**Six-axis collaborative arm with two-finger gripper**

**Who and why**
- Buyers are system builders who fit the arm into machine-tending and packing cells and resell it.
- They want an arm that works beside people without a fence, ready to pick parts.

**Goals**
- Payload 5 kg at the tool face, gripper included; workpieces up to 3 kg.
- Reach 850 mm with the tool pointing down.
- Every axis at least 150°/s, and a full turn each way from its zero.
- Repeatability ±0.1 mm.
- Jaws open at least 100 mm and never squeeze a hand with more than 140 N.

**Safety**
- ISO 10218-1 and ISO/TS 15066.
- If power fails, the tool sags no more than 30 mm from standstill and the gripper keeps its part.
- Arm and gripper can both be freed by hand.

**Limits**
- Under 23 kg, gripper and its cabling included.
- Mean draw 200 W.
- Whole product IP54, 0 to 50 °C.

**Interfaces**
- Bench: four M8 on a 132 mm circle, two 8 mm dowels.
- Tool face: ISO 9409-1-50-4-M6, with an eight-pole M8 connector giving 24 V, 0.6 A for other tools.
- Cabinet, 6 m away: 48 V DC for the arm, 24 V DC for the gripper, RS-485 for both.

**Business**
- 2,000 a year.
- Middle of the market: cost matters, but after uptime.
- The maker machines, grinds, bends and welds metal, coats, and assembles in house. Foundries, forges, moulders, heat treaters, gear cutters and electronics firms nearby supply the rest.

---

**Where the torque goes**

The shoulder decides this arm. I make the upper arm 425 mm and the forearm 392.25 mm, and the tool axis lies another 94.65 mm out when the tool points down. That is 912 mm in line, so at 850 mm the elbow is still bent and the arm isn't locked straight.

With 5 kg beside the gripper at full reach I estimate 122 N·m at the shoulder. The brief's 5 kg includes the gripper, so I take off 1.7 kg × 9.81 × 0.85 m = 14 N·m, which leaves about 108 N·m. At wrist 1, 5 kg with its centre 90 mm below the tool face lies 197 mm from the axis at worst: 9.7 N·m, or about 10.5 N·m with the wrist's own weight.

Repeatability rules out ordinary planetary gears. One arc minute of backlash at 850 mm is already 0.25 mm. I use hollow strain wave gears with built-in crossed roller bearings: size 25, for 108 N·m on average and 150 N·m at peak, and size 14, for 11 N·m on average and 28 N·m at peak.

One joint size throughout would be simpler. But a large motor and gear weigh 1.99 kg against 0.54 kg for a small set. Three large sets in the wrist add 4.35 kg near 0.82 m, or 35 N·m, and push the shoulder close to its peak rating in ordinary work. So there are two sizes, three joints of each.

**One joint, used six times**

Each joint is a T: output at one end, cap at the other, a fixed port on the side. The joints stand beside each other, so the forearm runs 121.5 mm beside the upper arm. With tubes of 96 and 75 mm, 36 mm stay free between them.

The motors are frameless and sit around a hollow shaft, so the arm's own wires run on the axis. The large rotor is 53 mm across and 22 mm long. At 15.5 kPa in the air gap it gives 1.5 N·m; through 101:1 at 77% efficiency that is 117 N·m. At 3,000 rpm the output turns at 178°/s. A cable tube inside the shaft, fixed to the output, keeps the wires off what turns fast.

The housings are die-cast A380, 6,000 of each size a year, with drafted walls and machined seats. Caps are moulded in PC-ABS. The motor shafts are 42CrMo4, ground where bearings and seals run.

A friction brake able to hold the arm would be heavier and need more power to stay open. Instead a sprung pin drops between the six arms of a star wheel on the motor shaft. The wheel is clamped between two friction linings, so a caught arm slips instead of breaking its gear: 255 N × 0.3 × 2 faces × 13.25 mm × 101 = 205 N·m in a large joint. The price is sag. A sixth of a turn of the motor is 0.59° at the joint. With the tool pointing down, shoulder, elbow and wrist 1 together let it sag by up to 15 mm; with everything stretched out in line, the fingertips sag by about 20 mm. Four arms would make that 30 mm, all that the brief allows. The pin's fall and any slip of the clutch add to that. A knob on each pin frees the joint once the cap is off.

**Joining joints without a wider flange**

Through-bolts would need a collar outside the 116 mm joint. I stand hexagon screws in the ports instead, except at the upper tube, whose flanges are screwed on from outside. On a large joint the next flange has keyholes: it goes over the heads, turns 8° and is tightened from the side through a 5 mm seam. Ten M4 at 2.4 N·m clamp with about 3 kN each and carry roughly 230 N·m by friction at 0.15. A key stops the flange from turning back. A PTFE ring and a rubber band then close the seam.

The forearm root has only a 63 mm circle, yet sees the elbow's moment. A slipping brake at its upper limit of 230 N·m puts 4 × 230 / (8 × 0.063) = 1.8 kN on the worst screw. M3 clamps with 1.7 kN, so this one among the small couplings has M4 and a 6 mm flange.

The arm tubes are sawn 6061-T6 with turned end pieces, glued and pinned. Cast links would need a new die for every arm length. The upper tube sees only 4.5 MPa at 150 N·m where it is bored thinner; its 6 mm wall is there for stiffness. The elbow bend turns a corner and changes diameter, so it is cast.

**Feeding the gripper past three wrist axes**

The gripper needs its own supply and bus. The wrist's cable tubes have 6 mm bores, already used by the arm's wires, and two 4.8 mm cables won't pass. The tool connector's 0.6 A is too little for a motor that takes 1.5 A. So the cables run outside. Three holders clamped to the arm's tubes carry first a corrugated conduit, then a smooth tube.

A loose loop at the wrist long enough for full turns would snag. Instead the last leads are heat-set to a helix in a smooth tube on the forearm: 18 turns of 16 mm, about 900 mm of lead in 122 mm of tube. The wrist draws them out through a bush and the helix takes them back. One axis's full turn draws about 300 mm of the 750 mm available.

**A grip that outlasts the power**

A spring-closed gripper holds without power but can't adjust its force. I use a servo motor, a worm with 46:1 and a pinion of 9 mm radius between two racks. The worm's lead angle is 2.4°, so it holds from a friction of 0.042. At 3,000 rpm each jaw moves at 61 mm/s, over 60 mm.

The motor's current is set for 140 N, both fingers added, so 70 N on a trapped hand. Rubber pads at 0.7 then hold 98 N against the 29 N of a 3 kg part. If the worm runs dry and the grip falls to 80 N, they still hold 56 N. A key through the side of the shell, where it first levers out a plug, turns the worm to free a part. The jaws are ground steel on a hard plate; the slit below them is 6 mm, too narrow for a fingertip.

**Assembly and service**

Each joint is built and tested alone: motor and gear from the output side, brake, board and encoders from the cap side. The arm then goes together from the base outward, with the wires plugged in before each cap closes. The gripper follows, closed and tested, on four captive screws, whose key holes are then plugged. The tube for its leads comes next, and the keys that free arm and gripper are pressed into their holder last. A board can be changed with the joint in place. The gripper's leads plug in at both ends, because they wear.

**Against the brief**

- Payload 5 kg: held at rest within the peak ratings, with 108 of 150 N·m at the shoulder and 10.5 of 28 N·m at wrist 1, but not shown for lasting work; at full reach the shoulder stands at its average limit of 108 N·m with no margin, and wrist 1 at 10.5 of its 11 N·m with the load's centre 90 mm below the tool face. Peak and mean torque over a working cycle, acceleration included, have to be worked out before release.
- Reach: met, 912 mm in line.
- Speed: met, 178°/s.
- Full turn each way: missed. The joints have it, but the folded forearm stops the elbow at about 165°, and a wide bench stops the shoulder. Bent backward, the elbow forces the conduit to 32 to 42 mm radius where 70 is usual, so the arm is worked elbow-up. Base and shoulder depend on how the conduit is led to the cabinet. The gripper must be turned aside before wrist 1 makes a full turn. All three wrist axes at their ends together are to be tested. Is an arm worked elbow-up within these stops enough for the buyer's cells?
- Repeatability: to be tested. The fingertips also rock by about ±0.1 mm in their guides, which alone uses up the limit at the part. If the buyer needs it there and not just at the tool face, the jaws' play of 0.02 mm on each face must shrink.
- Opening: met, 120 mm. Workpiece of 3 kg: met if dry, missed if oily. Should oil bring the friction down to 0.2, 140 N hold only 28 N of the part's 29 N, and parts from a machine tool could slip out. For them the fingers must get ledges that reach under the part. Their shape has to be worked out for the part, so that they pass each other as the jaws close and press no edge into a trapped hand.
- Squeeze: the steady force is met by setting, 70 N, checked on a load cell for each gripper; the peak as moving jaws strike a hand is to be tested.
- Sag: to be tested. The star wheels alone allow 15 mm with the tool pointing down and about 20 mm at the fingertips of the stretched arm, and the pin's fall and the clutch's slip add to that. At the shoulder 108 × 0.77 = 83 N·m drive the fall, and a weak clutch holds 180, so I estimate a slip of 83 / (180 − 83) = 0.86 of the shoulder's own 9 mm, or 8 mm more with the tool pointing down: 15 + 8 = 23 mm of the 30. On the stretched arm the slip alone could take the other 10 mm. So when power fails the drive boards short the motors' windings until the pins have caught, to slow the fall. Whether fall and slip then stay within those 10 mm is to be tested. Grip without power: met at standstill, to be tested under vibration, which can make a worm creep. Release by hand: met. Both arm and gripper need a hexagon key, 2 mm for the caps and 3 mm for the gripper, so a rubber holder on the upper tube carries the two, at hand if someone is caught.
- Mass: met, 20.6 kg, with gripper and conduit partly estimated.
- 200 W: to be tested; the wiring is sized for the 4.2 A that this means at 48 V.
- IP54: to be tested on the arm; missed by the gripper's leads, whose connectors lie unsealed in an open tube, and by the gripper, which is open at its slit, the mouth for its leads and its neck, with the notch for the tool connector. Only its five key holes are closed, by pull-out plugs. The leads must get sealed connectors, for which room has to be found in the tube, and a mouth that closes round them. Rubber lips must close the slit, in a deeper keel, since the fingers' necks now leave them 0.5 mm to each side; a seal must close the neck and its notch. The lips' drag costs some grip, and how much has to be worked out.
- 0 to 50 °C: to be tested. Aluminium bridges lead the large boards' heat into the housings.
- Bench and tool interfaces: met, with four 8.5 mm holes for M8 and two 8 mm dowel holes on 132 mm, the ISO 9409-1-50-4-M6 face, and an eight-pole M8 connector fed with 24 V, 0.6 A by a 1 A converter. Cabinet: met for the arm, whose cable brings 48 V and RS-485 over 6 m. The gripper's 24 V and RS-485 cables are drawn only to just behind the shoulder, and their way on to the cabinet has to be laid out.
- Safety standards: to be tested. Contact is sensed from motor current and position alone, and which performance level this and the stop circuit reach has to be worked out.
- Cost: not costed. Uptime: not shown; the life of the gears and of the gripper's leads must be established first.

Two weak spots remain. The gripper's leads flex on about 3 mm radius where 5.6 mm is usual, and the helix's pull is untried. The outlet bush, whose mouth is rounded to only 0.8 mm, must get a fuller lip. And a large brake may fall in at full speed. With four arms I estimate 920 N on the pin and some 1,200 MPa in the star wheel's arm; six arms give the wheel 1.4 times the inertia, so both grow by √1.4, to 1,090 N and 1,420 MPa. C45 yields well below that stress, and the arm could then fall. So the wheels are spring steel, hardened to 50 HRC, which yields at about 1,500 MPa. That leaves little to spare. And of the 3.3 ms from arm to arm the pin has only 2.7 ms to drop, since its own 4 mm and the arm's 2.8 mm take the rest. A normal stop slows the motors first, but that catch must be tested.

**What holds up the release**

The model that follows has neither the ledges nor the seals for the gripper's slit, neck, mouth and leads. The ledges hold up the release, since a falling part could hurt people; so do the seals, as the brief wants IP54 throughout, and the torques over a working cycle, on which the payload depends. The sag and the star wheels' catch at full speed must be tested before anyone works beside the arm.

design.py (build123d, millimetres) builds the pieces and their assembly, and ends with product, the parts list, where each made piece names the folder of its shop programs. Its other words: bodies: what moves as one, the first standing still; joins: how the copies of a body hold; joints: a tree, each at 0 in the pose drawn; stops: copies that meet at the end of a range; couples: gears, screws, belts and cables; springs: their two ends; order: each copy with the way it comes from, and how far; show: about six seconds of the product at work; stands: false if it is held, hung or bolted down; mounted: what a wall, door or bench holds; yearly: how many are made in a year; spec: the ratings, loads, sizes and flows of such a product; drives: what moves each axis; tools: tool points with their payload; harnesses: wires and cables with their ends, holds and runs, cut to length; tolerances: datums, sizes and fits that matter, by piece. Part 1 of 4:

FILE: design.py
"""Six-axis collaborative arm of 5 kg payload and 850 mm reach, with a two-finger servo gripper and its conduit."""

import functools
import math
from collections import defaultdict
from types import SimpleNamespace

from build123d import *


# ---- Axes and pose
SHOULDER_HEIGHT = 89.2
UPPER_ARM = 425
FOREARM = 392.25
WRIST_OFFSET = 109.15
TOOL_OFFSET = 82.3
UPPER_ARM_LEAN = 24  # forward of upright
FOREARM_DIP = 14  # below level
WRIST_RISE = 3  # of the fifth axis, above level
JAW_OPENING = 38  # each finger from the middle
JAW_STROKE = 60
RATIO = 101
TRAVEL = 360  # of every axis, each way from the controller's zero, where the arm lies stretched out level
POSE = {"base": -45, "shoulder": -90 - UPPER_ARM_LEAN, "elbow": UPPER_ARM_LEAN - 90 - FOREARM_DIP,
        "wrist 1": 90 - FOREARM_DIP - WRIST_RISE, "wrist 2": -90, "wrist 3": 0}  # from that zero

# ---- General
PITCH = {2: 0.4, 3: 0.5, 4: 0.7, 6: 1, 8: 1, 12: 1.5}
CLEARANCE = {2: 2.4, 3: 3.4, 4: 4.5, 6: 6.6}
COUNTERBORE = {3: 6, 4: 7.5, 6: 11}
DRILL_PAST = 3  # pitches of drilled hole under a blind thread
LEAD_IN = 0.4
PILOT_PLAY = 0.04
COUPLING_PLAY = 0.14
TUBE_PLAY = 0.2  # for epoxy in the bored end of a tube
PRESS, PLASTIC_PRESS = 0.03, 0.1
BEARING_FIT, PINION_FIT = 0.005, 0.01  # ground seats, k5 and m5
GRIND_STOCK = 0.12
CAST_STOCK = 0.4
CORE_DRAFT = 1.5
MOULD_DRAFT = 1
DOWEL, DOWEL_L, DOWEL_FIT = 3, 8, 0.02  # reamed so much under size where it is pressed in, and over size where it slides
COUNTERSINK = 6.8  # for ISO 10642 M3

# ---- Joints, in two sizes. Z runs from the output to the cap, X to the side port; the origin is where they cross.
LARGE = SimpleNamespace(
    name="Large", barrel_d=117, port_d=116, out=69, port=67, end=-61, rim=33, rim_slope=24,
    cap_top=61, cap_slope=8, cap_edge=7, cap_wall=2.4, cap_pad=None,
    screw=4, coupling_count=10, coupling_circle=104, coupling_length=10, grease_back=4,
    keyhole_d=8.5, keyhole_turn=8, flange=3, hub_d=94, pilot_d=95, key=(4, 8), key_turn=0, grease_inlet=33,
    wall=2.8, port_wall=3.2, port_floor=20, boss_w=7, cup_wall=3.5, rib_angles=[97.5 + 15 * k for k in range(12)],
    seat=-22, shield=3, deck=17, lead_hole=(-14, 9.5, 8), gasket_w=3.2,
    gear_size=25, gear_d=110, gear_ring=24, spline_d=85, spline=10, teeth_d=62,
    gear_count=12, gear_circle=102, gear_length=35, output_count=16, output_circle=77, output_length=12,
    stator_d=76, stack=22, winding=4.5, rotor_d=53,
    bearing="6805", shaft_bore=17.5, rotor_seat=28, clutch_seat=22, seal_d=32, seal_w=4, tube_d=16, tube_wall=1.5, sleeve=(16, 18, 10),
    journal_band=(0.002, 0.011), preload=50,  # k5 for the bearings' seats, and the wave washer's force in N
    disc_spring=(0.5, 1.35, 0.8),  # thickness, free and fitted height: 255 N, so that the dry clutch slips at 180 to 230 N m
    clutch_flats=20.6, clutch_plate=1.5,
    star_d=74, star_hub=31, star_arm=(8.5, 2.2), star_fillet=7, shim_d=30, disc_d=51, ring_d=21, brake_r=35, brake_angle=90,
    board_d=100, post_r=46, post_angles=(45, 135, 225, 315), reader_angle=180, head_angle=270,
    plugs=[(32, -6.5, 90), (30.5, 3, 90), (36, 14, 90), (40, 4, 90), (35, -19, 90), (0, -45, 0), (-42, 15, 0)],
    tie_y=-2, motor_wire=("AWG18 silicone", 8.5), tails={"axis": (46, 42), "port": (50, 28), "motor": 72, "head": 35, "reader": 26},
    bush_bore=4.4, rated=108, peak=150)
SMALL = SimpleNamespace(
    name="Small", barrel_d=75.6, port_d=75, out=48.65, port=46, end=-40.5, rim=23.5, rim_slope=22,
    cap_top=56.5, cap_slope=0, cap_edge=13, cap_wall=2, cap_pad=(24, 34),
    screw=3, coupling_count=8, coupling_circle=63, coupling_length=8, grease_back=3.5,
    keyhole_d=6.8, keyhole_turn=10, flange=2.5, hub_d=55, pilot_d=56, key=(3, 6), key_turn=0, grease_inlet=17,
    wall=2.3, port_wall=2.6, port_floor=13, boss_w=5.6, cup_wall=2.6, rib_angles=(),
    seat=-16, shield=2.5, deck=12, lead_hole=(-10, 2.5, 6), gasket_w=2.6,
    gear_size=14, gear_d=70, gear_ring=16.5, spline_d=50, spline=7, teeth_d=35.6,
    gear_count=8, gear_circle=64, gear_length=25, output_count=8, output_circle=44, output_length=8,
    stator_d=50, stack=10, winding=3.5, rotor_d=29,
    bearing="6802", shaft_bore=9.5, rotor_seat=17.5, clutch_seat=13, seal_d=21, seal_w=3, tube_d=8, tube_wall=1, sleeve=(8, 10, 6),
    journal_band=(0.001, 0.009), preload=18,  # k5 for the bearings' seats, and the wave washer's force in N
    disc_spring=(0.3, 0.85, 0.5),  # thickness, free and fitted height: 58 N, so that the dry clutch slips at 29 to 37 N m
    clutch_flats=12, clutch_plate=1,
    star_d=50, star_hub=23, star_arm=(6, 3), star_fillet=3, shim_d=19, disc_d=32, ring_d=12, brake_r=23, brake_angle=235,
    board_d=68, post_r=30, post_angles=(70, 180, 290), reader_angle=125, head_angle=290,  # two cap screws stand 10 degrees aside for the plugs
    plugs=[(20.5, -7.2, 90), (20.5, 1, 90), (20.5, 9.2, 90), (22, 17.5, 90), (20.5, -17.4, 90), (-2.6, -30, 0), (1.2, 27.6, 0)],
    tie_y=1, motor_wire=("AWG24 silicone", 2), tails={"axis": (33, 30), "port": (34, 33), "motor": 55, "head": 26, "reader": 30},
    bush_bore=3.4, rated=11, peak=28)
BEARINGS = {"6805": (25, 37, 7, 28.8), "6802": (15, 24, 5, 17.9), "688": (8, 16, 5, 10.6), "626": (6, 19, 6, 10.2)}  # bore, outside, width, inner ring
CIRCLIPS = {22: (1.2, 21, 2.8, 4.2, 2), 13: (1, 12.4, 2, 3.4, 1.7), 6: (0.7, 5.7, 1.3, 2.7, 1.2)}  # DIN 471: thickness, groove, back, lug, eye
DRIVE_PLUGS = ("axis power", "axis bus", "port power", "port bus", "motor", "head", "reader")  # J1 to J7; plugs gives x, y and turn of each
BLEND = 7
BAND = 1
BAND_SEAT = 1.5
BAND_STRETCH = (0.013, 0.004)  # on the housing, which holds it, and on the slide ring
BAND_PRESS = 0.3  # the band is so much wider than its room, and presses the slide ring onto the flange
RING_LIP, RING_WALL = 1, 0.8
GASKET, GASKET_GAP, GASKET_OUT = 2, 1.35, 0.4  # closed-cell foam, self-adhesive on the cap's side and squeezed by a third
CAP_RIBS, CAP_RIB, CAP_TAB = 6, 1, 1.1  # ribs in the cap end in tabs, so deep and so long, that centre the gasket
BEAD, BEAD_H = 0.6, 2.5
WELL_D, WELL_NOTCH, WELL_WALL, WELL_FLOOR = 6.4, 7.6, 1.4, 2
PILOT_H, PILOT_W, PILOT_DEPTH = 1.5, 1.7, 2
GREASE_D, GREASE_RIB, GREASE_THREAD, SPOT_FACE = 2.5, 7.6, 5.5, 0.5
GREASE_RING, GREASE_RING_SEAT = (3, 1), (5.1, 0.75)  # O-ring: bore and cord; its seat: diameter and depth
KEY_OUT, KEY_PLAY = 0.4, 0.03  # a coupling's key lies so far outside the screws' circle
TUBE_COLLAR, MAGNET_H = (2, 1.5), 3  # the cable tube's collar: width and height
BULKHEAD, DECK_WALL, SPIGOT = 6, 4, 1.5
PRELOAD_GAP, LINING, LINING_W, SHIM, HUB_WALL = 0.7, 0.8, 4.5, 0.2, 3
SHAFT_STEP, SHAFT_CONE = 1, 0.6  # between the diameters of the motor shaft, so that no press fit passes over a seal's track
STAR_ARMS, STAR_T, STAR_FOOT, CLUTCH_PLAY = 6, 1.5, 2.3, 0.1  # the star wheel lies so high above the deck
BRAKE_PIN_D, BRAKE_PIN_PLAY, BRAKE_STROKE, SOLENOID = 4, 0.04, 4, (11, 19, 20)
RELEASE_STEM, RELEASE_KNOB = 2.5, (7, 1.5)
STAR_ROOM, STAR_GAP = 4.3, 0.8  # what reaches over the star wheel leaves so much room above the deck, and beside its tips
PIN_GUIDE_H, PIN_GUIDE_W, FOOT_W, FOOT_HOLES, FOOT_HOLES_IN, FOOT_THREAD = 8.5, 8.4, 7, 12, 0.7, 9.5
DECK_BOSS = (12, 18.5, 3)  # under the feet of pin guide and heat bridge
HEAT_BRIDGE, HEAT_BRIDGE_ANGLE, HEAT_BRIDGE_SCREWS, HEAT_PAD = (17, 46, 18, 7.6), 270, 9, (18, 17, 2)  # from radius, to radius, width, height
SOLENOID_SCREWS, READER_SCREWS, HEAD_SCREWS = 14, 16, 11
READER, HEAD = (15, 21, 10), (8, 16, 3)
BOARD, PLATE = 1.6, 2
BOARD_NOTCH, TIE_HOLE, TIE_BRIDGE = 5, 2.6, 2  # a tie there keeps the wires' twist off their plugs
BOARD_NUT = (3.7, 5.56, 1.5)  # broaching nut M2: hole, body and height
BOARD_POST, PLATE_POST, CAP_POST = 10, 12, 8
BUSH_D, KEYHOLE_D, KEYHOLE_AT = 7.5, 11, 8
PLATE_TONGUE, PLATE_SLIT = (31, 40, 3), 1.5  # from radius, to radius and width; the slit is widened for the laser

for size in (LARGE, SMALL):
    size.r = size.barrel_d / 2
    size.journal, size.bearing_d, size.bearing_w, _ = BEARINGS[size.bearing]
    size.motor_track, size.cam_seat, size.output_track = (size.journal - k * SHAFT_STEP for k in (1, 2, 3))
    size.output_seal_d = size.seal_d - 2 * SHAFT_STEP
    size.gear_room = size.gear_d + 0.6
    size.gear_top = size.seat - size.shield
    size.gear_foot = size.gear_top - size.gear_ring
    size.spline_face = size.gear_foot - size.spline
    size.stack_foot = size.seat + SPIGOT + 1 + size.winding
    size.stack_top = size.stack_foot + size.stack
    size.front_bearing = size.seat + 1 - size.bearing_w
    size.rear_bearing = size.deck - 2 - size.bearing_w
    size.shield_seal = size.front_bearing - PRELOAD_GAP - 0.3 - size.seal_w
    size.flange_seal = size.spline_face - 0.5 - size.seal_w
    size.star_foot = size.deck + STAR_FOOT
    size.clutch = size.star_foot - LINING - size.clutch_plate
    size.clutch_top = size.star_foot + STAR_T + LINING + size.clutch_plate
    size.lining_d = size.clutch_seat + 2 * LINING_W
    size.circlip = size.clutch_top + size.disc_spring[2] + SHIM
    size.foot_r = size.star_d / 2 + STAR_GAP + FOOT_W / 2
    size.magnet_seat = size.tube_d - 0.6
    size.board = size.deck + BOARD_POST
    size.board_top = size.board + BOARD
    size.disc = size.board_top + 5
    size.hub_screw = size.board_top + 1.8
    size.shaft_top = size.disc + 1
    size.sleeve_foot = size.shaft_top - size.sleeve[2]
    size.plate = size.board_top + PLATE_POST
    size.cap_seat = size.plate + PLATE + CAP_POST
    size.tube_top = size.plate - 1.6
    size.reader_r = size.disc_d / 2 - 3.5 + READER[0] / 2
    size.head_r = size.ring_d / 2 + 0.5 + HEAD[0] / 2
    size.gear_thread = size.gear_length - size.gear_ring - size.shield + 1

# The forearm's couplings. Its root carries the elbow's moment, on a thicker flange, larger screws and a larger key than the wrist's.
# That key is turned aside, to the middle of the land between two keyholes
WRIST_END = SimpleNamespace(**vars(SMALL) | dict(hub_d=54), neck_wall=4, web=2, high=11.5)
ROOT = SimpleNamespace(**vars(SMALL) | dict(name="Root", screw=4, coupling_length=14, keyhole_d=8.5, keyhole_turn=14, flange=6, hub_d=52, pilot_d=54, boss_w=7,
                                            key=LARGE.key, key_turn=9), neck_wall=6, web=4, high=15)
SEAM, NECK_FILLET = SMALL.out + SMALL.end - SMALL.flange, 1

# ---- Base, tubes, elbow and tool flange
BASE_D, BASE_RIM, BASE_H = 149, 16, SHOULDER_HEIGHT - LARGE.out
BASE_CIRCLE, BASE_HOLE, BASE_SEAT, BASE_POCKET = 132, 8.5, 9, 15
BASE_DOWEL, BASE_DOWEL_DEPTH, BASE_FLOOR, BASE_ROOM = 8, 9, 2.5, 80
BASE_GLAND, BASE_GLAND_Z, BASE_FLAT, BASE_CABLE_D, BASE_GREASE_Z, BASE_GREASE_ANGLE = 12, 8.5, 1, 7.4, 10, 252
GLAND_GRIP, GLAND_D, GLAND_THREAD = (6, 7.5), 16.7, 8  # the cables that it clamps; across its corners, which clear the bench
UPPER_TUBE_D, FOREARM_TUBE_D = 96, 75
UPPER_TUBE_WALL, FOREARM_TUBE_WALL, TUBE_SPIGOT = 6, 4, 30
UPPER_TUBE_SEAT, FOREARM_TUBE_SEAT = 85, 68  # bored
TUBE_PIN_AT = 6
UPPER_FLANGE_H = 9
ELBOW_RISE = LARGE.port - WRIST_OFFSET + SMALL.out + SMALL.port
ELBOW_REACH = 62
ELBOW_SWELL = 7  # how much fuller than an elliptic bend its back is
ELBOW_WALL = 4
UPPER_TUBE = (UPPER_TUBE_D, UPPER_TUBE_WALL, UPPER_TUBE_SEAT, UPPER_ARM - 2 * (LARGE.port + UPPER_FLANGE_H))
FOREARM_TUBE = (FOREARM_TUBE_D, FOREARM_TUBE_WALL, FOREARM_TUBE_SEAT, FOREARM - ELBOW_REACH - SMALL.port - ROOT.high - WRIST_END.high)
TOOL_H = TOOL_OFFSET - SMALL.out
TOOL_SPIGOT_D, TOOL_SPIGOT_H, TOOL_RECESS_D, TOOL_RECESS_H, TOOL_CIRCLE, TOOL_DOWEL = 63, 6.5, 31.5, 6.5, 50, 6  # ISO 9409-1-50-4-M6
TOOL_THREAD, TOOL_SOCKET_Z, TOOL_FLAT, TOOL_FLAT_H = 8, 22, 2, 16
TOOL_SEAM = (SMALL.port_d - 0.6, 26, 26.5)  # the line round the flange: diameter, from and to
TOOL_PLUG, TOOL_PLUG_HEAD = (6, 5), (10, 1.2)
TOOL_FLOOR, TOOL_ROOM_D, TOOL_WASHER, TOOL_GREASE_ANGLE = 16, 54, 2.5, 135
TOOL_BOARD_D, TOOL_BOARD_THREAD, TOOL_BOARD_SCREWS = 52, 4.5, [(0, 21), (0, -21)]
TOOL_TIE = (6, -8)  # the bridge on the tool board to which its cable is tied

# ---- Gripper. Z points up to the wrist, X along the jaws; the origin lies on the tool face.
SHELL_L, SHELL_W, SHELL_CORNER, SHELL_EDGE, SHELL_WALL = 192, 86, 10, 7, 2.4
LIGHT_TOP, LIGHT_FOOT, LIGHT_PROUD = -17, -23, 0.5
LIGHT_LIP, LIGHT_LIP_H = 1.2, 2.5
EAVES, RIDGE, RIDGE_R = 2, 25, 60
NECK_D, NECK_TOP, NECK_BORE = 81, 27, 75.6
NECK_FLARE = [(7, 64), (13, 49), (20, 42), (NECK_TOP, NECK_D / 2)]  # height, half length
LOBE, LOBE_X, LOBE_EDGE, LOBE_BLEND = (26, 24, 7.5), 40, 3.6, 1.5  # length, width and corner
LEAD_X, LEAD_D = 44.5, 3.4
MOUTH, MOUTH_DEPTH, MOUTH_RIM, MOUTH_GRIP = (9, 15, 3.5), 6, (0.8, 1.2), 0.1  # its hole in the lobe; width and height of its rim
MOUTH_THROAT, MOUTH_R, MOUTH_TURN = (7.2, 4.4), 7.5, 72  # the leads bend over this radius, through so many degrees
STEP_Z, KEEL_Z, KEEL_L, KEEL_W, KEEL_EDGE, KEEL_BLEND = -69, -87, 185, 60, 4, 3
SIDE_HOLE_D, SIDE_HOLE_AT, KEY_BUSH = 8, (12, -30), (6, 6)  # y and z; bore and length of its bush
KEY_HOLE_PLUG = (5.2, 5)  # for the case screws' key holes: diameter and length
FINGER_TIP, FINGER_ROOT_L, FINGER_TIP_L, FINGER_W = -134, 24, 9, 14
SHELL_SCREWS = [(x, y) for x in (-42, 42) for y in (-29, 29)]
ADAPTER_D, ADAPTER_T, ADAPTER_SPIGOT, ADAPTER_PILOT, ADAPTER_DOWEL = 75, 10, 4, (16, 3), 20  # it passes the neck, and stays on the wrist
BRACKET, BRACKET_SCREWS = (34, 66, 2), [(x, y) for x in (-17.5, 17.5) for y in (-28, 28)]
LEAD_NOTCH, TIE_POST, TIE_POST_AT = (16, 30), 10, (39.5, -5)
CASE_L, CASE_W, CASE_CORNER, CASE_ROOM_D, WORM_ROOM_D = 44, 76, 5, 33, 17
CASE_LAND, CASE_STEP = 25, -14  # the adapter lies on the land, and the shell's brackets on the steps beside it
CASE_SCREWS, CASE_SCREW_SINK, KEY_HOLE_D = [(x, y) for x in (-7, 7) for y in (-33, 33)], 9, 5  # captive; a key reaches them through the lower shell
GUIDE_L, GUIDE_W, GUIDE_TOP, GUIDE_FOOT, GUIDE_PLATE = 175, 52, -61, -80.5, 3.6
GUIDE_Y = 22  # the line of all screws in the guide's walls
GUIDE_SCREWS, KEEL_SCREWS = ([(s * x, t * GUIDE_Y) for s in (-1, 1) for t in (-1, 1)] for x in (16, 60))
PLATE_SCREWS = [(38 * k, t * GUIDE_Y) for t in (-1, 1) for k in range(-2, 3)]
KEEL_THREAD = 7.5
GUIDE_DOWELS = [(0, GUIDE_Y), (0, -GUIDE_Y)]
CONTROL_SCREWS = [(x, y) for x in (32, 82) for y in (-GUIDE_Y, GUIDE_Y)]
CONTROL_BOARD, CONTROL_X, CONTROL_POST = (62, 72), 57, 5
JAW_L, JAW_W, JAW_SOLE, JAW_RACK, JAW_PLAY, JAW_GAP = 96, 18, 6, 7, 0.02, 0.4  # the play is that of each sliding face, greased
JAW_RAIL, RACK_LAND, LAND_BAND = 8, (7, 3), 0.012  # the rail's inner edge; width and height of the land that guides the rack, and its tolerance
FINGER_SCREWS, FINGER_GRIP = [(5.2, 0), (17.8, 0)], 19.5
FINGER_NECK, FINGER_SEAT, FINGER_GAP = (2, 21, 5), 1.5, 0.6  # the neck: from, to and width; its depth in the jaw; from the shoulder to the keel
SLIT_W = 6  # in guide plate and keel: it takes the fingers' necks, and no fingertip
GRIP_PAD, GRIP_PAD_T, GRIP_PAD_PROUD, GRIP_PAD_FOOT = (12, 40, 2), 1, 0.6, 2  # width, length and corner; it ends so far from the tip
RACK_SCREWS, RACK_DOWELS = ([(x, JAW_W - 4.5) for x in row] for row in ((-62, -26, 11), (-50, -8)))
RACK_ENDS = (-69, 20)
PINION_MODULE, PINION_TEETH, BACKLASH = 1, 18, 0.08
WORM_MODULE, WHEEL_TEETH, WHEEL_W, WORM_D, WORM_L, WORM_Z = 0.6, 46, 7, 14.4, 15, -35
MOTOR_D, MOTOR_L, MOTOR_SHAFT, MOTOR_EARS, MOTOR_TURN = 30, 62, 4, 38, 35
PINION_R = PINION_MODULE * PINION_TEETH / 2
WORM_Y = (WORM_MODULE * WHEEL_TEETH + WORM_D) / 2
MOTOR_SCREWS = [(WORM_Y - s * math.sin(math.radians(MOTOR_TURN)), WORM_Z + s * math.cos(math.radians(MOTOR_TURN))) for s in (MOTOR_EARS / 2, -MOTOR_EARS / 2)]
WORM_LEAD = math.pi * WORM_MODULE
WORM_ANGLE = math.degrees(math.atan(WORM_MODULE / WORM_D))  # 2.4 degrees: the jaws hold without power from a friction of 0.04
WORM_BEARING, WORM_FOOT = BEARINGS["626"][2] - CASE_L / 2, -7 - CASE_L / 2
RELEASE_SLEEVE, RELEASE_SCREW, RELEASE_THREAD = (4.2, 7, 25), 30, 7  # they lengthen the worm to a socket head behind the side hole
RETAINER, RETAINER_SCREWS = (22, 36, 2), [(0, 13.5), (0, -13.5)]
WHEEL_PIN, WHEEL_PIN_Z, WHEEL_PIN_TURN = (3, 12), -50, 28.1  # turned so far from a tooth of the wheel
TOP_BEARING = WORM_Z + 6
JAW_FOOT = GUIDE_FOOT + JAW_PLAY
TRACK_L, TRACK_DEPTH = 2 * (JAW_STROKE + FINGER_ROOT_L), JAW_SOLE + 2 * JAW_PLAY
SLIT_L = 2 * (JAW_STROKE + FINGER_NECK[1] + 1)
RACK_GAPS = [-(k + 0.5) * math.pi * PINION_MODULE for k in range(-2, 22)]

# ---- Conduit and its holders
CONDUIT_BORE, CONDUIT_HEIGHT = 26, 112
HOLDER_BORE = 35.4  # the conduit slides in
KEEPER_BORE, KEEPER_T = 33.6, 1.5  # then a keeper behind each holder drops into one of its grooves
UPPER_HOLDER_AT, FOREARM_HOLDERS_AT, FOREARM_HOLDER_ROLL = 188, (115, 316), 4
STRAP_W, STRAP_T, LINER_T = 15, 3.8, 2.5
POST_W, POST_L, PLATFORM_TOP, HOLDER_WALL = 26, 22, 68, 3
HOLDER_BOX, HOLDER_ARCH, HOLDER_CORNER, ARCH_R = (52, 38, 18), (46, 26, 67), 5, 14
HOLDER_SCREWS = [(x, y) for x in (-18, 18) for y in (-13.6, 13.6)]
EAR_L, EAR_GAP = 11, 2
EAR_ANGLE = {UPPER_TUBE_D: 50, FOREARM_TUBE_D: 100}  # from the post
KEY_HOLDER = (13, 24, 262)  # on the upper tube, between the caps: height, width and place along the arm
KEY_SEAT = (3.5, 6, 0.1)  # a key's middle lies so far below the holder's top and so far aside; the slot grips it so much on each side
RELEASE_KEYS = {"Cap key": (2, 50, 16), "Gripper key": (3, 126, 20)}  # across flats, length and short arm
CROWN, CROWN_BORE, CROWN_CIRCLE, CROWN_FINGERS, CROWN_FINGER = (38, 38, 3), 24, 29, 10, (4, 13)
OUTLET_BORE, OUTLET_FLANGE, OUTLET_FILLET, OUTLET_FLAT = 20, (35, 2.6), 1, 16.6  # of the bush in the crown; its gate lies on the flat
CROWN_CORNER = 6
WALL_SCREWS, WALL_RIB, TAPPING_HOLE = [(x, y) for y in (14.5, -14.5) for x in (-14.5, 14.5)], 3.2, 2.4  # of strain relief and keeper
CONDUIT_TAIL = 210  # behind the shoulder it goes on to the cabinet
CONDUIT_ARCH = [(-111, -119, -161), (-116, -4, -181), (-77, 63, -172), (-36, 101, -46)]  # over the elbow, from the forearm's root
CONDUIT_SKEW = (0.05, 0.09)  # its last groove lies aslant in the second holder's keeper: sideways and upward, as slopes
CONDUIT_CABLE_D = 4.8
# The lead tube lies in the two forearm holders; places along it count from the rear one
LEAD_TUBE_D, LEAD_TUBE_WALL, LEAD_TUBE_ENDS = 35, 2, (4, 210)
LEAD_TUBE_GROOVE = (33.2, 187, 189.5)  # for the front holder's keeper: diameter, from and to
LEAD_PLUGS, LEAD_TIE_AT, LEAD_TIE_HOLES = [(-5, -2, 45), (3, 0, 45)], 75, (6, 20)  # in the tube; the holes' diameter and angle to each side
COIL_D, COIL_TURNS, COIL_ENDS = 16, 18, (84, 206)  # through the middle of the leads
# The leads' way from the crown into the gripper: their middle, from the tool face, and how far they lie apart
LEAD_DROP = [(82, 85, 190, 12), (64, 26, 152, 9), (46, 0, 90, 5), (LEAD_X, 0, NECK_TOP - MOUTH_DEPTH, LEAD_D)]

# ---- Leads that come with bought units: net and colour, pin by pin
MOTOR_LEADS = {"MOTOR_U": "blue", "MOTOR_V": "green", "MOTOR_W": "yellow"}
HEAD_LEADS = {"+3V3": "red", "GND": "black", "HEAD_CLOCK": "white", "HEAD_DATA": "green"}
READER_LEADS = {"+3V3": "red", "GND": "black", "TRACK_A": "white", "TRACK_B": "green", "INDEX": "yellow"}
HALL_LEADS = {"+3V3": "red", "GND": "black", "HALL_U": "blue", "HALL_V": "green", "HALL_W": "yellow"}
UNFUSED = "+48V_IN"  # the supply ahead of a board's fuse
TOOL_LEADS = {"AI2": "white", "AI3": "brown", "DI1": "green", "DI0": "yellow", "+24V": "grey", "DO1": "pink", "DO0": "blue", "GND": "red"}


# ---- Helpers
def tan(angle):
    return math.tan(math.radians(angle))


def polar(r, angle):
    return r * math.cos(math.radians(angle)), r * math.sin(math.radians(angle))


def bolt_circle(d, count):
    """Evenly spaced points that straddle the X axis."""
    return [polar(d / 2, (k + 0.5) * 360 / count) for k in range(count)]


def pair(r, angle, apart):
    """Two points at radius r, one to each side of the ray at angle."""
    (x, y), (u, v) = polar(r, angle), polar(apart / 2, angle + 90)
    return [(x + u, y + v), (x - u, y - v)]


def posts(size):
    return [polar(size.post_r, angle) for angle in size.post_angles]


def top(z):
    return Plane.XY.offset(z)


def under(z):
    """A face that looks down. Its Y is mirrored."""
    return Plane((0, 0, z), x_dir=(1, 0, 0), z_dir=(0, 0, -1))


def sloped(z, angle):
    """A plane through the axis at z that rises toward +X."""
    return Plane(Pos(0, 0, z) * Rot(0, -angle, 0))


def broken(corners):
    """An outline whose corners (u, v, chamfer) are broken."""
    points = []
    for before, (u, v, *edge), after in zip(corners[-1:] + corners, corners, corners[1:] + corners[:1]):
        for other in (before, after) if edge else ():
            share = edge[0] / math.dist((u, v), other[:2])
            points.append((u + (other[0] - u) * share, v + (other[1] - v) * share))
        points += [] if edge else [(u, v)]
    return points


def half_section(profile):
    """The sketch of a turned outline (radius, z, chamfer)."""
    with BuildSketch(Plane.XZ) as section:
        Polygon(*broken(profile), align=None)
    return section.sketch


def ring_profile(bore, d, z0, z1):
    return [(bore / 2, z0), (d / 2, z0), (d / 2, z1), (bore / 2, z1)]


def holes(face, points, d, depth):
    """Drills into a face of the part that is being built."""
    with Locations(*[face.location * Pos(*point) for point in points]):
        Cylinder(d / 2, depth, align=(Align.CENTER, Align.CENTER, Align.MAX), mode=Mode.SUBTRACT)


def tapped_holes(face, points, d, depth):
    holes(face, points, d - PITCH[d], depth + DRILL_PAST * PITCH[d])
    holes(face, points, d, depth)


def lead_in(face, d, points=((0, 0),), size=LEAD_IN):
    """Chamfers the mouths of holes."""
    with Locations(*[face.location * Pos(*point) for point in points]):
        Cone(d / 2, d / 2 + size, size, align=(Align.CENTER, Align.CENTER, Align.MAX), mode=Mode.SUBTRACT)


def countersunk_holes(face, points, depth):
    holes(face, points, CLEARANCE[3], depth)
    lead_in(face, CLEARANCE[3], points, (COUNTERSINK - CLEARANCE[3]) / 2)


def dowel_holes(face, points, fit, depth):
    holes(face, points, DOWEL - 0.2, depth + 1)
    holes(face, points, DOWEL + fit, depth)


def rib(inner, outer, width, z_tip, z_root, draft=CORE_DRAFT):
    """A round-ended rib along X that thickens from z_tip to z_root."""
    with BuildPart() as part:
        for z, more in ((z_tip, 0), (z_root, 2 * abs(z_root - z_tip) * tan(draft))):
            with BuildSketch(top(z)):
                with Locations(((inner + outer) / 2, 0)):
                    SlotOverall(outer - inner + more, width + more)
        loft(ruled=True)
    return part.part


def drafted_block(length, width, corner, z_root, z_tip, draft=MOULD_DRAFT):
    """A block with round upright corners that narrows from z_root to z_tip."""
    with BuildPart() as part:
        with BuildSketch(top(z_root) if z_tip > z_root else under(z_root)):
            RectangleRounded(length, width, corner)
        extrude(amount=abs(z_tip - z_root), taper=draft)
    return part.part


def gear_outline(module, teeth):
    """Involute teeth of 20 degrees, one of them on +X."""
    r = module * teeth / 2
    base, tip, root = r * math.cos(math.radians(20)), r + module, r - 1.25 * module
    unwound = lambda at: math.degrees(math.sqrt((at / base) ** 2 - 1) - math.acos(base / at))
    half = lambda at: 90 / teeth - math.degrees(BACKLASH / 2 / r) + unwound(r) - unwound(max(at, base))
    radii = [root] * (root < base) + [max(base, root) + (tip - max(base, root)) * k / 4 for k in range(5)]
    with BuildSketch() as outline:
        with BuildLine():
            for middle in (360 * k / teeth for k in range(teeth)):
                Spline([polar(at, middle - half(at)) for at in radii])
                RadiusArc(polar(tip, middle - half(tip)), polar(tip, middle + half(tip)), -tip)
                Spline([polar(at, middle + half(at)) for at in radii[::-1]])
                RadiusArc(polar(root, middle + half(root)), polar(root, middle + 360 / teeth - half(root)), -root)
        make_face()
    return outline.sketch


# ---- Couplings: hexagon screws stand in a port's face, and a flange with keyholes is turned under their heads.
# A key opposite the grease screw then locks it, so that torque can't turn it back.
def coupling_points(size):
    return bolt_circle(size.coupling_circle, size.coupling_count)


def coupling_thread(size):
    return size.coupling_length - size.flange + 1.5


def key_place(size):
    return Rot(0, 0, size.key_turn) * Pos(-size.coupling_circle / 2 - KEY_OUT, 0)


def keyway(size):
    width, length = size.key
    with BuildSketch() as slot:
        with Locations(key_place(size)):
            SlotOverall(length + 0.2, width + KEY_PLAY)
    return slot.sketch


def port_face(size):
    """The housing's side port; its X points to the grease screw."""
    return Plane((size.port, 0, 0), x_dir=(0, 0, 1), z_dir=(1, 0, 0))


def port_core(size, depth, wall, grease_rib=True):
    """The room behind a cast port, between its screw bosses. The port's face is z = 0."""
    r = size.port_d / 2 - wall
    with BuildPart() as core:
        revolve(half_section([(0, 1), (r, 1), (r - (depth + 1) * tan(CORE_DRAFT), -depth), (0, -depth)]), Axis.Z)
        boss, key_boss = (rib(size.pilot_d / 2 - CAST_STOCK, size.r + 5, width, 2, -depth - 1) for width in (size.boss_w, size.key[0] + 3))
        with PolarLocations(0, size.coupling_count, 180 / size.coupling_count):
            add(boss, mode=Mode.SUBTRACT)
        add(key_boss, rotation=(0, 0, 180 + size.key_turn), mode=Mode.SUBTRACT)
        if size.key_turn:  # a web joins it to the screw's boss beside it
            add(key_boss, rotation=(0, 0, 180 + (size.key_turn + 180 / size.coupling_count) / 2), mode=Mode.SUBTRACT)
        if grease_rib:
            add(rib(size.grease_inlet - GREASE_RIB / 2 + 0.2, size.r + 5, GREASE_RIB - 0.4, 2, -depth - 1), mode=Mode.SUBTRACT)
    return core.part


def port_room(size, d):
    """A round pocket that leaves the grease rib standing."""
    with BuildSketch() as room:
        Circle(d / 2)
        with Locations((size.grease_inlet + (size.r - GREASE_RIB) / 2, 0)):
            SlotOverall(size.r, GREASE_RIB, mode=Mode.SUBTRACT)
        fillet(room.vertices().group_by(Axis.X)[-1], 4.5)
    return room.sketch


def grease_seat(size, face, back=None):
    """Where the grease screw's head bears, beside a port."""
    return Plane(face.location * Pos(size.port_d / 2 - SPOT_FACE, 0, -(back or size.grease_back)) * Rot(0, 90, 0))


def grease_way(size):
    return size.port_d / 2 - SPOT_FACE - size.grease_inlet + 0.4


def machine_port(size, face, back=None):
    """Pilot, threads, keyway and the drilled grease way, which an O-ring seals to an output flange. Beside a tube its screw is only a plug."""
    extrude(face * port_room(size, size.pilot_d), -PILOT_DEPTH, mode=Mode.SUBTRACT)
    tapped_holes(face, coupling_points(size), size.screw, coupling_thread(size))
    extrude(face * keyway(size), -size.key[0] / 2, mode=Mode.SUBTRACT)
    holes(face, [(size.grease_inlet, 0)], *GREASE_RING_SEAT)
    holes(face, [(size.grease_inlet, 0)], GREASE_D - 0.5, back or size.grease_back)
    seat = grease_seat(size, face, back)
    holes(seat.offset(20), [(0, 0)], COUNTERBORE[3], 20)
    holes(seat, [(0, 0)], GREASE_D, grease_way(size))
    with Locations(seat.offset(-grease_way(size))):  # the drill's point
        Cone(0, GREASE_D / 2, 0.3 * GREASE_D, align=(Align.CENTER, Align.CENTER, Align.MAX), mode=Mode.SUBTRACT)
    holes(seat, [(0, 0)], 3, GREASE_THREAD)


def keyholes(size):
    r = size.coupling_circle / 2
    with BuildSketch() as tracks:
        for k in range(size.coupling_count):
            angle = (k + 0.5) * 360 / size.coupling_count
            SlotArc(Edge.make_circle(r, start_angle=angle, end_angle=angle + size.keyhole_turn), CLEARANCE[size.screw])
            with Locations(polar(r, angle + size.keyhole_turn)):
                Circle(size.keyhole_d / 2)
    return tracks.sketch


def pilot_gap(size):
    """The gap in a flange's pilot ring: it clears the grease rib while the flange is turned home."""
    with BuildSketch() as gap:
        with PolarLocations(size.pilot_d / 2 - 2, 1, size.keyhole_turn / 2):
            Rectangle(6, GREASE_RIB + 11 + size.pilot_d / 2 * tan(size.keyhole_turn))
    return gap.sketch


def pilot_ring(size, z):
    r = (size.pilot_d - COUPLING_PLAY) / 2
    return [(r - PILOT_W, z), (r - PILOT_W, z - PILOT_H), (r, z - PILOT_H, LEAD_IN), (r, z)]


# ---- Joint: made pieces
def housing_skin(size, stock=0):
    with BuildPart() as skin:
        Cylinder(size.r, 200, rotation=(0, 0, 180))
        with BuildSketch(Plane.ZY):
            Circle(size.port_d / 2)
        extrude(amount=-size.port - 10)
        fillet(skin.edges().filter_by(GeomType.BSPLINE), BLEND)
        split(bisect_by=sloped(size.rim, size.rim_slope), keep=Keep.BOTTOM)
        split(bisect_by=top(size.end - stock))
        split(bisect_by=Plane.YZ.offset(size.port + stock), keep=Keep.BOTTOM)
    return skin.part


def motor_cup(size, stock=0):
    """The cup that carries the stator, with the bosses of posts, pin guide and heat bridge."""
    floor, deck, r, reach = size.seat + BULKHEAD - 1, size.deck + stock, size.stator_d / 2 + size.cup_wall, size.foot_r + 2.6
    with BuildPart() as cup:
        revolve(half_section([(0, floor), (r, floor), (r - (deck - floor) * tan(CORE_DRAFT), deck), (0, deck)]), Axis.Z)
        for angle in [size.brake_angle] + [HEAT_BRIDGE_ANGLE] * (size is LARGE):
            with PolarLocations(size.foot_r + 3.3 - DECK_BOSS[0] / 2, 1, angle):
                add(drafted_block(*DECK_BOSS, floor, size.deck + 1))
        revolve(half_section([(0, floor), (reach + (size.deck + 1 - floor) * tan(0.6), floor), (reach, size.deck + 1), (0, size.deck + 1)]), Axis.Z, mode=Mode.INTERSECT)
        for angle in size.post_angles:
            add(rib(r - 8, size.post_r + 2.6, 5.6, size.deck + 1, floor, 1), rotation=(0, 0, angle))
        split(bisect_by=top(deck), keep=Keep.BOTTOM)
    return cup.part


def cap_side_room(size):
    floor, high = size.seat + BULKHEAD, size.r + 6
    r = size.r - size.wall
    with BuildPart() as room:
        revolve(half_section([(0, floor), (r - (high - floor) * tan(1.1), floor), (r, high), (0, high)]), Axis.Z)
        for angle in size.rib_angles:
            add(rib(r - 3.8, r + 4, 1.4, high + 1, floor - 1, 0.8), rotation=(0, 0, angle), mode=Mode.SUBTRACT)
    return room.part


def gear_side_room(size):
    """The stepped room of gear, stator and rear bearing, as cast."""
    def wall(d, z0, z1, draft=CORE_DRAFT):
        return [(d / 2, z0), (d / 2 - (z1 - z0) * tan(draft), z1)]
    s, ceiling, boss = CAST_STOCK, size.deck - DECK_WALL, size.bearing_d / 2 + size.cup_wall
    with BuildPart() as room:
        revolve(half_section([
            (0, size.end - 1), *wall(size.gear_room - s, size.end - 1, size.seat - s, 1),
            *wall(size.stator_d - s, size.seat - s, size.stack_top - s), *wall(size.stator_d - 3, size.stack_top - s, ceiling, 3),
            (boss + 0.4, ceiling), (boss, size.rear_bearing), *wall(size.bearing_d - s, size.rear_bearing, size.deck - 2 - s, 3),
            *wall(size.bearing_d - 4, size.deck - 2 - s, size.deck + s, 4), (0, size.deck + s)]), Axis.Z)
    return room.part


def port_side_room(size):
    floor, high = size.seat + BULKHEAD, size.r + 6
    r = size.r - size.wall
    with BuildPart() as room:
        add(port_face(size) * port_core(size, size.port - size.port_floor, size.port_wall))
        revolve(half_section([(0, -high), (size.r, -high), (size.r, floor + 1), (r - (high - floor - 1) * tan(1.1), floor + 1), (r, high), (0, high)]),
                Axis.Z, mode=Mode.SUBTRACT)
    return room.part


def housing_casting(size, stock=0):
    with BuildPart() as casting:
        add(housing_skin(size, stock))
        add(cap_side_room(size), mode=Mode.SUBTRACT)
        add(port_side_room(size), mode=Mode.SUBTRACT)
        add(motor_cup(size, stock))
        add(gear_side_room(size), mode=Mode.SUBTRACT)
    return casting.part


def deck_screws(size):
    """The screw of the pin guide, and those of the heat bridge."""
    return [polar(size.foot_r, size.brake_angle)] + pair(size.foot_r, HEAT_BRIDGE_ANGLE, HEAT_BRIDGE_SCREWS) * (size is LARGE)


def deck_dowels(size):
    return pair(size.foot_r - FOOT_HOLES_IN, size.brake_angle, FOOT_HOLES)


def make_housing(size):
    with BuildPart() as housing:
        add(housing_casting(size))
        for d, z in ((size.gear_room, size.seat), (size.stator_d, size.stack_top), (size.bearing_d, size.deck - 2)):
            holes(under(size.end), [(0, 0)], d, z - size.end)
        lead_in(under(size.seat), size.stator_d, size=2 * LEAD_IN)
        lead_in(under(size.rear_bearing), size.bearing_d, size=2 * LEAD_IN)
        revolve(half_section(ring_profile(size.barrel_d - 2 * BAND, size.barrel_d + 20, size.end, size.end + BAND_SEAT)), Axis.Z, mode=Mode.SUBTRACT)
        tapped_holes(under(size.seat), bolt_circle(size.gear_circle, size.gear_count), size.screw, size.gear_thread)
        tapped_holes(top(size.deck), posts(size), 3, 6)
        tapped_holes(top(size.deck), deck_screws(size), 3, FOOT_THREAD)
        holes(top(size.deck), deck_dowels(size), DOWEL - DOWEL_FIT, DOWEL_L / 2 + 1)
        y, z, d = size.lead_hole
        holes(Plane.YZ.offset(size.stator_d / 2 + 4), [(y, z)], d, 14)  # for the motor's leads
        machine_port(size, port_face(size))
    return housing.part


def cap_rim(size):
    return sloped(size.rim, size.rim_slope).offset(GASKET_GAP)


def cap_dome(size, inset=0):
    """The cap's outside, or with inset its inside, before it is cut off at the rim."""
    r = size.r + 0.9 - inset
    with BuildPart() as dome:
        revolve(half_section([(0, 0), (r, 0), (r - 90 * tan(MOULD_DRAFT), 90), (0, 90)]), Axis.Z)
        split(bisect_by=sloped(size.cap_top, size.cap_slope).offset(-inset), keep=Keep.BOTTOM)
        fillet(dome.faces().sort_by(Axis.Z)[-1].edges(), size.cap_edge - inset)
    return dome.part


def cap_wells(size, wall, z):
    """The screws' wells from z up, each with a notch out through the cap's edge; with a wall, their bosses."""
    r, wide, lowest, wells = WELL_D / 2 + wall, WELL_NOTCH + 2 * wall, min(posts(size))[0], []
    for angle, (x, y) in zip(size.post_angles, posts(size)):
        sill = z + (x - lowest) * tan(size.cap_slope)
        with BuildPart() as well:
            revolve(Pos(x, y) * half_section([(0, z), (r, z), (r + 22 * tan(MOULD_DRAFT), z + 22), (0, z + 22)]), Axis((x, y), (0, 0, 1)))
            add(rib(size.post_r - wide / 2, size.r + wide, wide, sill, z + 23, MOULD_DRAFT), rotation=(0, 0, angle))
        wells.append(well.part)
    return wells


def cap_ribs(size):
    """They reach into the cap's wall, and as tabs past its rim, inside the gasket."""
    seat = size.r + GASKET_OUT - size.gasket_w
    with BuildPart() as gasket_room:
        revolve(half_section(ring_profile(2 * seat, 3 * seat, 0, size.cap_top)), Axis.Z)
        split(bisect_by=cap_rim(size), keep=Keep.BOTTOM)
    with BuildPart() as ribs:
        for angle in ((k + 0.5) * 360 / CAP_RIBS for k in range(CAP_RIBS)):
            foot = size.rim + polar(seat, angle)[0] * tan(size.rim_slope) - 1
            add(rib(seat - CAP_TAB, size.r + 2, CAP_RIB, foot, size.cap_top + 10, MOULD_DRAFT / 2), rotation=(0, 0, angle))
        split(bisect_by=cap_rim(size).offset(-CAP_TAB))
        add(gasket_room.part, mode=Mode.SUBTRACT)
    return ribs.part


def cap_pad(size):
    """The raised pad on the cap's tall side, from the bead up."""
    width, high = size.cap_pad
    with BuildPart() as pad:
        add(cap_dome(size, 0.1 - BEAD))
        with Locations((-size.r, 0)):
            add(drafted_block(20, width, 1, 0, high), mode=Mode.INTERSECT)
    return pad.part


def cap_outside(size):
    with BuildPart() as outside:
        add(cap_dome(size, -BEAD))
        split(bisect_by=cap_rim(size).offset(BEAD_H), keep=Keep.BOTTOM)
        add(cap_dome(size))
        if size.cap_pad:
            add(cap_pad(size))
        split(bisect_by=cap_rim(size))
        add(cap_wells(size, 0, size.cap_seat + WELL_FLOOR), mode=Mode.SUBTRACT)
        holes(top(size.cap_seat + WELL_FLOOR), posts(size), CLEARANCE[3], WELL_FLOOR)
    return outside.part


def cap_inside(size):
    with BuildPart() as inside:
        add(cap_dome(size, size.cap_wall))
        add(cap_wells(size, WELL_WALL, size.cap_seat), mode=Mode.SUBTRACT)
        add(cap_ribs(size), mode=Mode.SUBTRACT)
    return inside.part


def cap_tabs(size):
    with BuildPart() as tabs:
        add(cap_ribs(size))
        split(bisect_by=cap_rim(size), keep=Keep.BOTTOM)
    return tabs.part


def make_cap(size):
    with BuildPart() as cap:
        add(cap_outside(size))
        add(cap_inside(size), mode=Mode.SUBTRACT)
        add(cap_tabs(size))
    return cap.part


def make_cap_gasket(size):
    short = size.r + GASKET_OUT
    long = short / math.cos(math.radians(size.rim_slope))
    with BuildPart() as gasket:
        with BuildSketch():
            Ellipse(long, short)
            Ellipse(long - size.gasket_w, short - size.gasket_w, mode=Mode.SUBTRACT)
        extrude(amount=GASKET)
    return gasket.part


def output_flange_profile(size):
    face, back = -size.out, size.spline_face + SPIGOT
    bore, relief = (size.tube_d + PILOT_PLAY) / 2, size.grease_inlet + 1.5
    return [(bore, face, LEAD_IN), *pilot_ring(size, face), (size.port_d / 2, face, 0.3), (size.port_d / 2, face + size.flange),
            (size.hub_d / 2, face + size.flange), (size.hub_d / 2, back, LEAD_IN), (size.spline_d / 2, back, LEAD_IN), (size.spline_d / 2, size.spline_face),
            (relief, size.spline_face), (relief, size.spline_face - 0.5), (size.output_seal_d / 2, size.spline_face - 0.5, LEAD_IN),
            (size.output_seal_d / 2, size.flange_seal), (bore, size.flange_seal)]


def make_output_flange(size):
    face, screws = -size.out, bolt_circle(size.output_circle, size.output_count)
    with BuildPart() as flange:
        revolve(half_section(output_flange_profile(size)), Axis.Z)
        extrude(top(face) * keyholes(size), size.flange, mode=Mode.SUBTRACT)
        extrude(top(face) * keyway(size), size.flange, mode=Mode.SUBTRACT)
        extrude(top(face) * pilot_gap(size), -PILOT_H, mode=Mode.SUBTRACT)
        holes(under(face), screws, CLEARANCE[size.screw], size.spline_face - face)
        holes(under(face), screws, COUNTERBORE[size.screw], size.screw + 0.3)
        holes(under(face), [(size.grease_inlet, 0)], GREASE_D, size.spline_face - face)
    return flange.part


def bearing_shield_profile(size):
    nose, hub = size.shield_seal - 1.2, size.bearing_d / 2 + 3
    gear_pilot, cup_pilot = (size.spline_d - PILOT_PLAY) / 2, (size.stator_d - PILOT_PLAY) / 2
    return [(size.journal / 2 + 1, nose), (hub, nose, LEAD_IN), (hub, size.gear_top - SPIGOT), (gear_pilot, size.gear_top - SPIGOT, LEAD_IN),
            (gear_pilot, size.gear_top), (size.gear_d / 2, size.gear_top), (size.gear_d / 2, size.seat, LEAD_IN), (cup_pilot, size.seat),
            (cup_pilot, size.seat + 2 * SPIGOT, LEAD_IN), (cup_pilot - SPIGOT, size.seat + 2 * SPIGOT), (cup_pilot - SPIGOT, size.seat + SPIGOT),
            (size.bearing_d / 2, size.seat + SPIGOT, LEAD_IN),
            (size.bearing_d / 2, size.front_bearing - PRELOAD_GAP), (size.seal_d / 2, size.front_bearing - PRELOAD_GAP, 0.3),
            (size.seal_d / 2, size.shield_seal), (size.journal / 2 + 1, size.shield_seal)]


def make_bearing_shield(size):
    with BuildPart() as shield:
        revolve(half_section(bearing_shield_profile(size)), Axis.Z)
        holes(top(size.seat), bolt_circle(size.gear_circle, size.gear_count), CLEARANCE[size.screw], size.shield)
    return shield.part


def motor_shaft_seats(size):
    """What is ground outside, for output seal, wave generator, motor seal and the two bearings: diameter, from and to."""
    journal = size.journal + BEARING_FIT
    steps = [size.flange_seal + 0.4, size.spline_face + 0.1, size.gear_foot + 3, size.front_bearing - PRELOAD_GAP, size.front_bearing + size.bearing_w]
    return [*zip((size.output_track, size.cam_seat, size.motor_track, journal), steps, steps[1:]), (journal, size.rear_bearing, size.clutch)]


def motor_shaft_profile(size, stock=0):
    (nose, foot, _), (cam, cam_start, cam_stop), (track, *_), (journal, seat_start, front), _ = [(d / 2 + stock, *ends) for d, *ends in motor_shaft_seats(size)]
    bore, sleeve = size.shaft_bore / 2, size.sleeve[1] / 2 - stock
    return [(bore, foot), (nose, foot, LEAD_IN + stock), (nose, cam_start), (cam, cam_start + SHAFT_CONE), (cam, cam_stop), (track, cam_stop, 0.25),
            (track, seat_start), (journal, seat_start + SHAFT_CONE), (journal, front),
            (size.rotor_seat / 2, front), (size.rotor_seat / 2, size.stack_foot - 2), (size.rotor_seat / 2 + 1, size.stack_foot - 2),
            (size.rotor_seat / 2 + 1, size.stack_foot), (size.rotor_seat / 2, size.stack_foot), (size.rotor_seat / 2, size.rear_bearing, LEAD_IN),
            (journal, size.rear_bearing), (journal, size.clutch, 0.3 + stock), (size.clutch_seat / 2, size.clutch),
            (size.clutch_seat / 2, size.shaft_top, LEAD_IN), (sleeve, size.shaft_top, 0.3 + stock), (sleeve, size.sleeve_foot), (bore, size.sleeve_foot)]

def circlip_groove(d, face, side=1):
    """Root diameter and both flanks of the groove for a clip that stands on `face`; side -1: that hangs under it."""
    thick, root = CIRCLIPS[d][:2]
    return root, *sorted((face - side * 0.1, face + side * thick))


def make_motor_shaft(size):
    root, *flanks = circlip_groove(size.clutch_seat, size.circlip)
    with BuildPart() as shaft:
        revolve(half_section(motor_shaft_profile(size)), Axis.Z)
        revolve(half_section(ring_profile(root, size.journal, *flanks)), Axis.Z, mode=Mode.SUBTRACT)
        with BuildSketch(top(size.clutch)):  # two flats drive the clutch plates
            Circle(size.journal)
            Rectangle(size.journal, size.clutch_flats, mode=Mode.SUBTRACT)
        extrude(amount=size.shaft_top - size.clutch, mode=Mode.SUBTRACT)
    return shaft.part


def make_clutch_plate(size):  # one backs the lower lining and one presses the upper; they turn with the shaft, so only the linings slip
    with BuildPart() as plate:
        with BuildSketch():
            Circle(size.lining_d / 2)
            with BuildSketch(mode=Mode.SUBTRACT):
                Circle((size.clutch_seat + CLUTCH_PLAY) / 2)
                Rectangle(size.lining_d, size.clutch_flats + CLUTCH_PLAY, mode=Mode.INTERSECT)
        extrude(amount=size.clutch_plate)
    return plate.part


def make_tube(d, wall, length):
    with BuildPart() as tube:
        with BuildSketch():
            Circle(d / 2)
            Circle(d / 2 - wall, mode=Mode.SUBTRACT)
        extrude(amount=length)
    return tube.part


def cable_tube_profile(size):
    """Its collar lies on the output flange and flares out for the wires. Its upper end runs in the motor shaft's sleeve bearing, and carries the magnet ring."""
    r, step, head, (wide, high) = size.tube_d / 2, size.sleeve_foot - 1 + size.out, size.tube_top + size.out, TUBE_COLLAR
    bore, seat = r - size.tube_wall, (size.magnet_seat - PILOT_PLAY) / 2
    return [(bore, 0.5), (bore + 0.3, -0.6), (bore + 1.2, -high), (r + wide, -high, 0.3), (r + wide, 0), (r, 0), (r, step - 0.5), (r - 0.05, step),
            (r - 0.05, head - MAGNET_H), (seat, head - MAGNET_H), (seat, head, 0.2), (bore, head, 0.3)]


def make_cable_tube(size):  # turns with the output and keeps the wires off the motor shaft
    with BuildPart() as tube:
        revolve(half_section(cable_tube_profile(size)), Axis.Z)
    return tube.part


def make_star_wheel(size):  # light, hardened to 50 HRC, with tapered arms that spring when they strike the pin at speed
    root, tip, (wide, narrow) = size.star_hub / 2, size.star_d / 2, size.star_arm
    with BuildPart() as wheel:
        with BuildSketch() as star:
            Circle(root)
            with PolarLocations(0, STAR_ARMS):
                Polygon((root - 1, -wide / 2), (tip, -narrow / 2), (tip, narrow / 2), (root - 1, wide / 2), align=None)
            fillet([v for v in star.vertices() if abs(math.hypot(v.X, v.Y) - root) < 0.01], size.star_fillet)
            fillet([v for v in star.vertices() if math.hypot(v.X, v.Y) > tip], 0.8)
            Circle(size.clutch_seat / 2 + CLUTCH_PLAY, mode=Mode.SUBTRACT)
        extrude(amount=STAR_T)
    return wheel.part


PIN_GUIDE_FOOT = LARGE.foot_r - LARGE.brake_r
PIN_GUIDE_DOWELS = pair(PIN_GUIDE_FOOT - FOOT_HOLES_IN, 0, FOOT_HOLES)


def pin_guide_blank():
    """The brake pin runs along Z, and X points away from the joint's axis."""
    with BuildPart() as blank:
        with BuildSketch() as outline:
            with Locations((PIN_GUIDE_FOOT / 2, 0)):
                SlotCenterToCenter(PIN_GUIDE_FOOT, PIN_GUIDE_W)
            with Locations((PIN_GUIDE_FOOT, 0)):
                SlotCenterToCenter(FOOT_HOLES, FOOT_W, rotation=90)
            fillet([v for v in outline.vertices() if v.X > 1 and 1 < abs(v.Y) < PIN_GUIDE_W / 2 + 0.01], 1.5)
        extrude(amount=PIN_GUIDE_H)
        with Locations((PIN_GUIDE_FOOT - FOOT_W / 2, 0)):
            Box(2 * PIN_GUIDE_W, 2 * FOOT_HOLES, STAR_ROOM, align=(Align.MAX, Align.CENTER, Align.MIN), mode=Mode.SUBTRACT)
    return blank.part


def make_pin_guide():  # its hardened eye holds the brake pin just above the star wheel, and passes its blow through two dowels into the housing
    with BuildPart() as guide:
        add(pin_guide_blank())
        holes(top(PIN_GUIDE_H), [(0, 0)], BRAKE_PIN_D, PIN_GUIDE_H)
        lead_in(top(PIN_GUIDE_H), BRAKE_PIN_D, size=0.3)
        holes(top(PIN_GUIDE_H), PIN_GUIDE_DOWELS, DOWEL + DOWEL_FIT, PIN_GUIDE_H)
        countersunk_holes(top(PIN_GUIDE_H), [(PIN_GUIDE_FOOT, 0)], PIN_GUIDE_H)
    return guide.part


def heat_bridge_section():
    (inner, outer, _, high), foot = HEAT_BRIDGE, LARGE.foot_r - FOOT_W / 2
    return [(foot, 0), (outer, 0), (outer, high), (inner, high), (inner, STAR_ROOM), (foot, STAR_ROOM)]


def make_heat_bridge():  # reaches over the star wheel, and leads the heat of a large joint's transistors into its housing
    with BuildPart() as bridge:
        extrude(half_section(heat_bridge_section()), HEAT_BRIDGE[2] / 2, both=True)
        countersunk_holes(top(HEAT_BRIDGE[3]), pair(LARGE.foot_r, 0, HEAT_BRIDGE_SCREWS), HEAT_BRIDGE[3])
    return bridge.part


def encoder_hub_profile(size):
    r, foot, head = size.clutch_seat / 2, size.circlip + CIRCLIPS[size.clutch_seat][0], size.disc + 1.8
    return [(r + PILOT_PLAY / 2, foot, LEAD_IN), (r + HUB_WALL, foot), (r + HUB_WALL, size.disc - 1.5), (r + 4.5, size.disc - 1.5), (r + 4.5, size.disc),
            (r + 2, size.disc), (r + 2, head, 0.3), (r + PILOT_PLAY / 2, head)]


def make_encoder_hub(size):  # comes off over the output encoder's ring, so that the board can be changed
    with BuildPart() as hub:
        revolve(half_section(encoder_hub_profile(size)), Axis.Z)
        holes(Plane.YZ.offset(size.clutch_seat / 2 + HUB_WALL), [(0, size.hub_screw)], 3, HUB_WALL + 1)
    return hub.part


def make_drive_board(size):
    with BuildPart() as board:
        with BuildSketch():
            Circle(size.board_d / 2)
            Circle(size.clutch_seat / 2 + 3.5, mode=Mode.SUBTRACT)
            with Locations((size.board_d / 2, 0)):  # the wires come up here
                RectangleRounded(2 * BOARD_NOTCH, 0.4 * size.board_d, 2, mode=Mode.SUBTRACT)
        extrude(amount=BOARD)
        holes(top(BOARD), posts(size), 3.2, BOARD)
        holes(top(BOARD), [(size.board_d / 2 - BOARD_NOTCH - TIE_BRIDGE - TIE_HOLE / 2, size.tie_y)], TIE_HOLE, BOARD)
        holes(top(BOARD), [polar(size.brake_r, size.brake_angle)], BRAKE_PIN_D + 1.3, BOARD)
        holes(top(BOARD), pair(size.brake_r, size.brake_angle, SOLENOID_SCREWS), 2.2, BOARD)
        holes(top(BOARD), pair(size.reader_r + 2, size.reader_angle, READER_SCREWS), BOARD_NUT[0], BOARD)
    return board.part


def plate_slit():
    """The U round a tongue that points along X, to a corner of the large cover plate."""
    root, tip, width = PLATE_TONGUE
    with BuildSketch() as slit:
        SlotOverall(2 * (tip + PLATE_SLIT), width + 2 * PLATE_SLIT)
        SlotOverall(2 * tip, width, mode=Mode.SUBTRACT)
        split(bisect_by=Plane.YZ.offset(root))
    return slit.sketch


def make_cover_plate(size):
    with BuildPart() as plate:
        with BuildSketch() as outline:
            if size is LARGE:
                side = 2 * posts(size)[0][0] + 9
                RectangleRounded(side, side, 4)
                with Locations((side / 2, 0)):  # clears the plugs
                    RectangleRounded(36, 53, 10, mode=Mode.SUBTRACT)
                with Locations((-side / 2, 0)):  # clears the reader
                    RectangleRounded(26, 26, 5, mode=Mode.SUBTRACT)
                with Locations(polar(size.brake_r, size.brake_angle)):  # clears the solenoid
                    RectangleRounded(SOLENOID[1] + 3, SOLENOID[0] + 3, 1.5, mode=Mode.SUBTRACT)
                for angle in size.post_angles[1:3]:
                    add(plate_slit(), rotation=angle, mode=Mode.SUBTRACT)
            else:
                Circle(16.5)
                for angle in size.post_angles:
                    with PolarLocations((size.post_r + 4) / 2, 1, angle):
                        SlotOverall(size.post_r + 4, 18)
            Circle(BUSH_D / 2, mode=Mode.SUBTRACT)
            with Locations((-KEYHOLE_AT, 0)):
                Circle(KEYHOLE_D / 2, mode=Mode.SUBTRACT)
            with PolarLocations(size.head_r - 2, 1, size.head_angle):  # for the read head's nose
                RectangleRounded(5, 5, 0.8, mode=Mode.SUBTRACT)
        extrude(amount=PLATE)
        holes(top(PLATE), posts(size), 3.2, PLATE)
        holes(top(PLATE), pair(size.head_r + 1.5, size.head_angle, HEAD_SCREWS), 2, PLATE)
    return plate.part
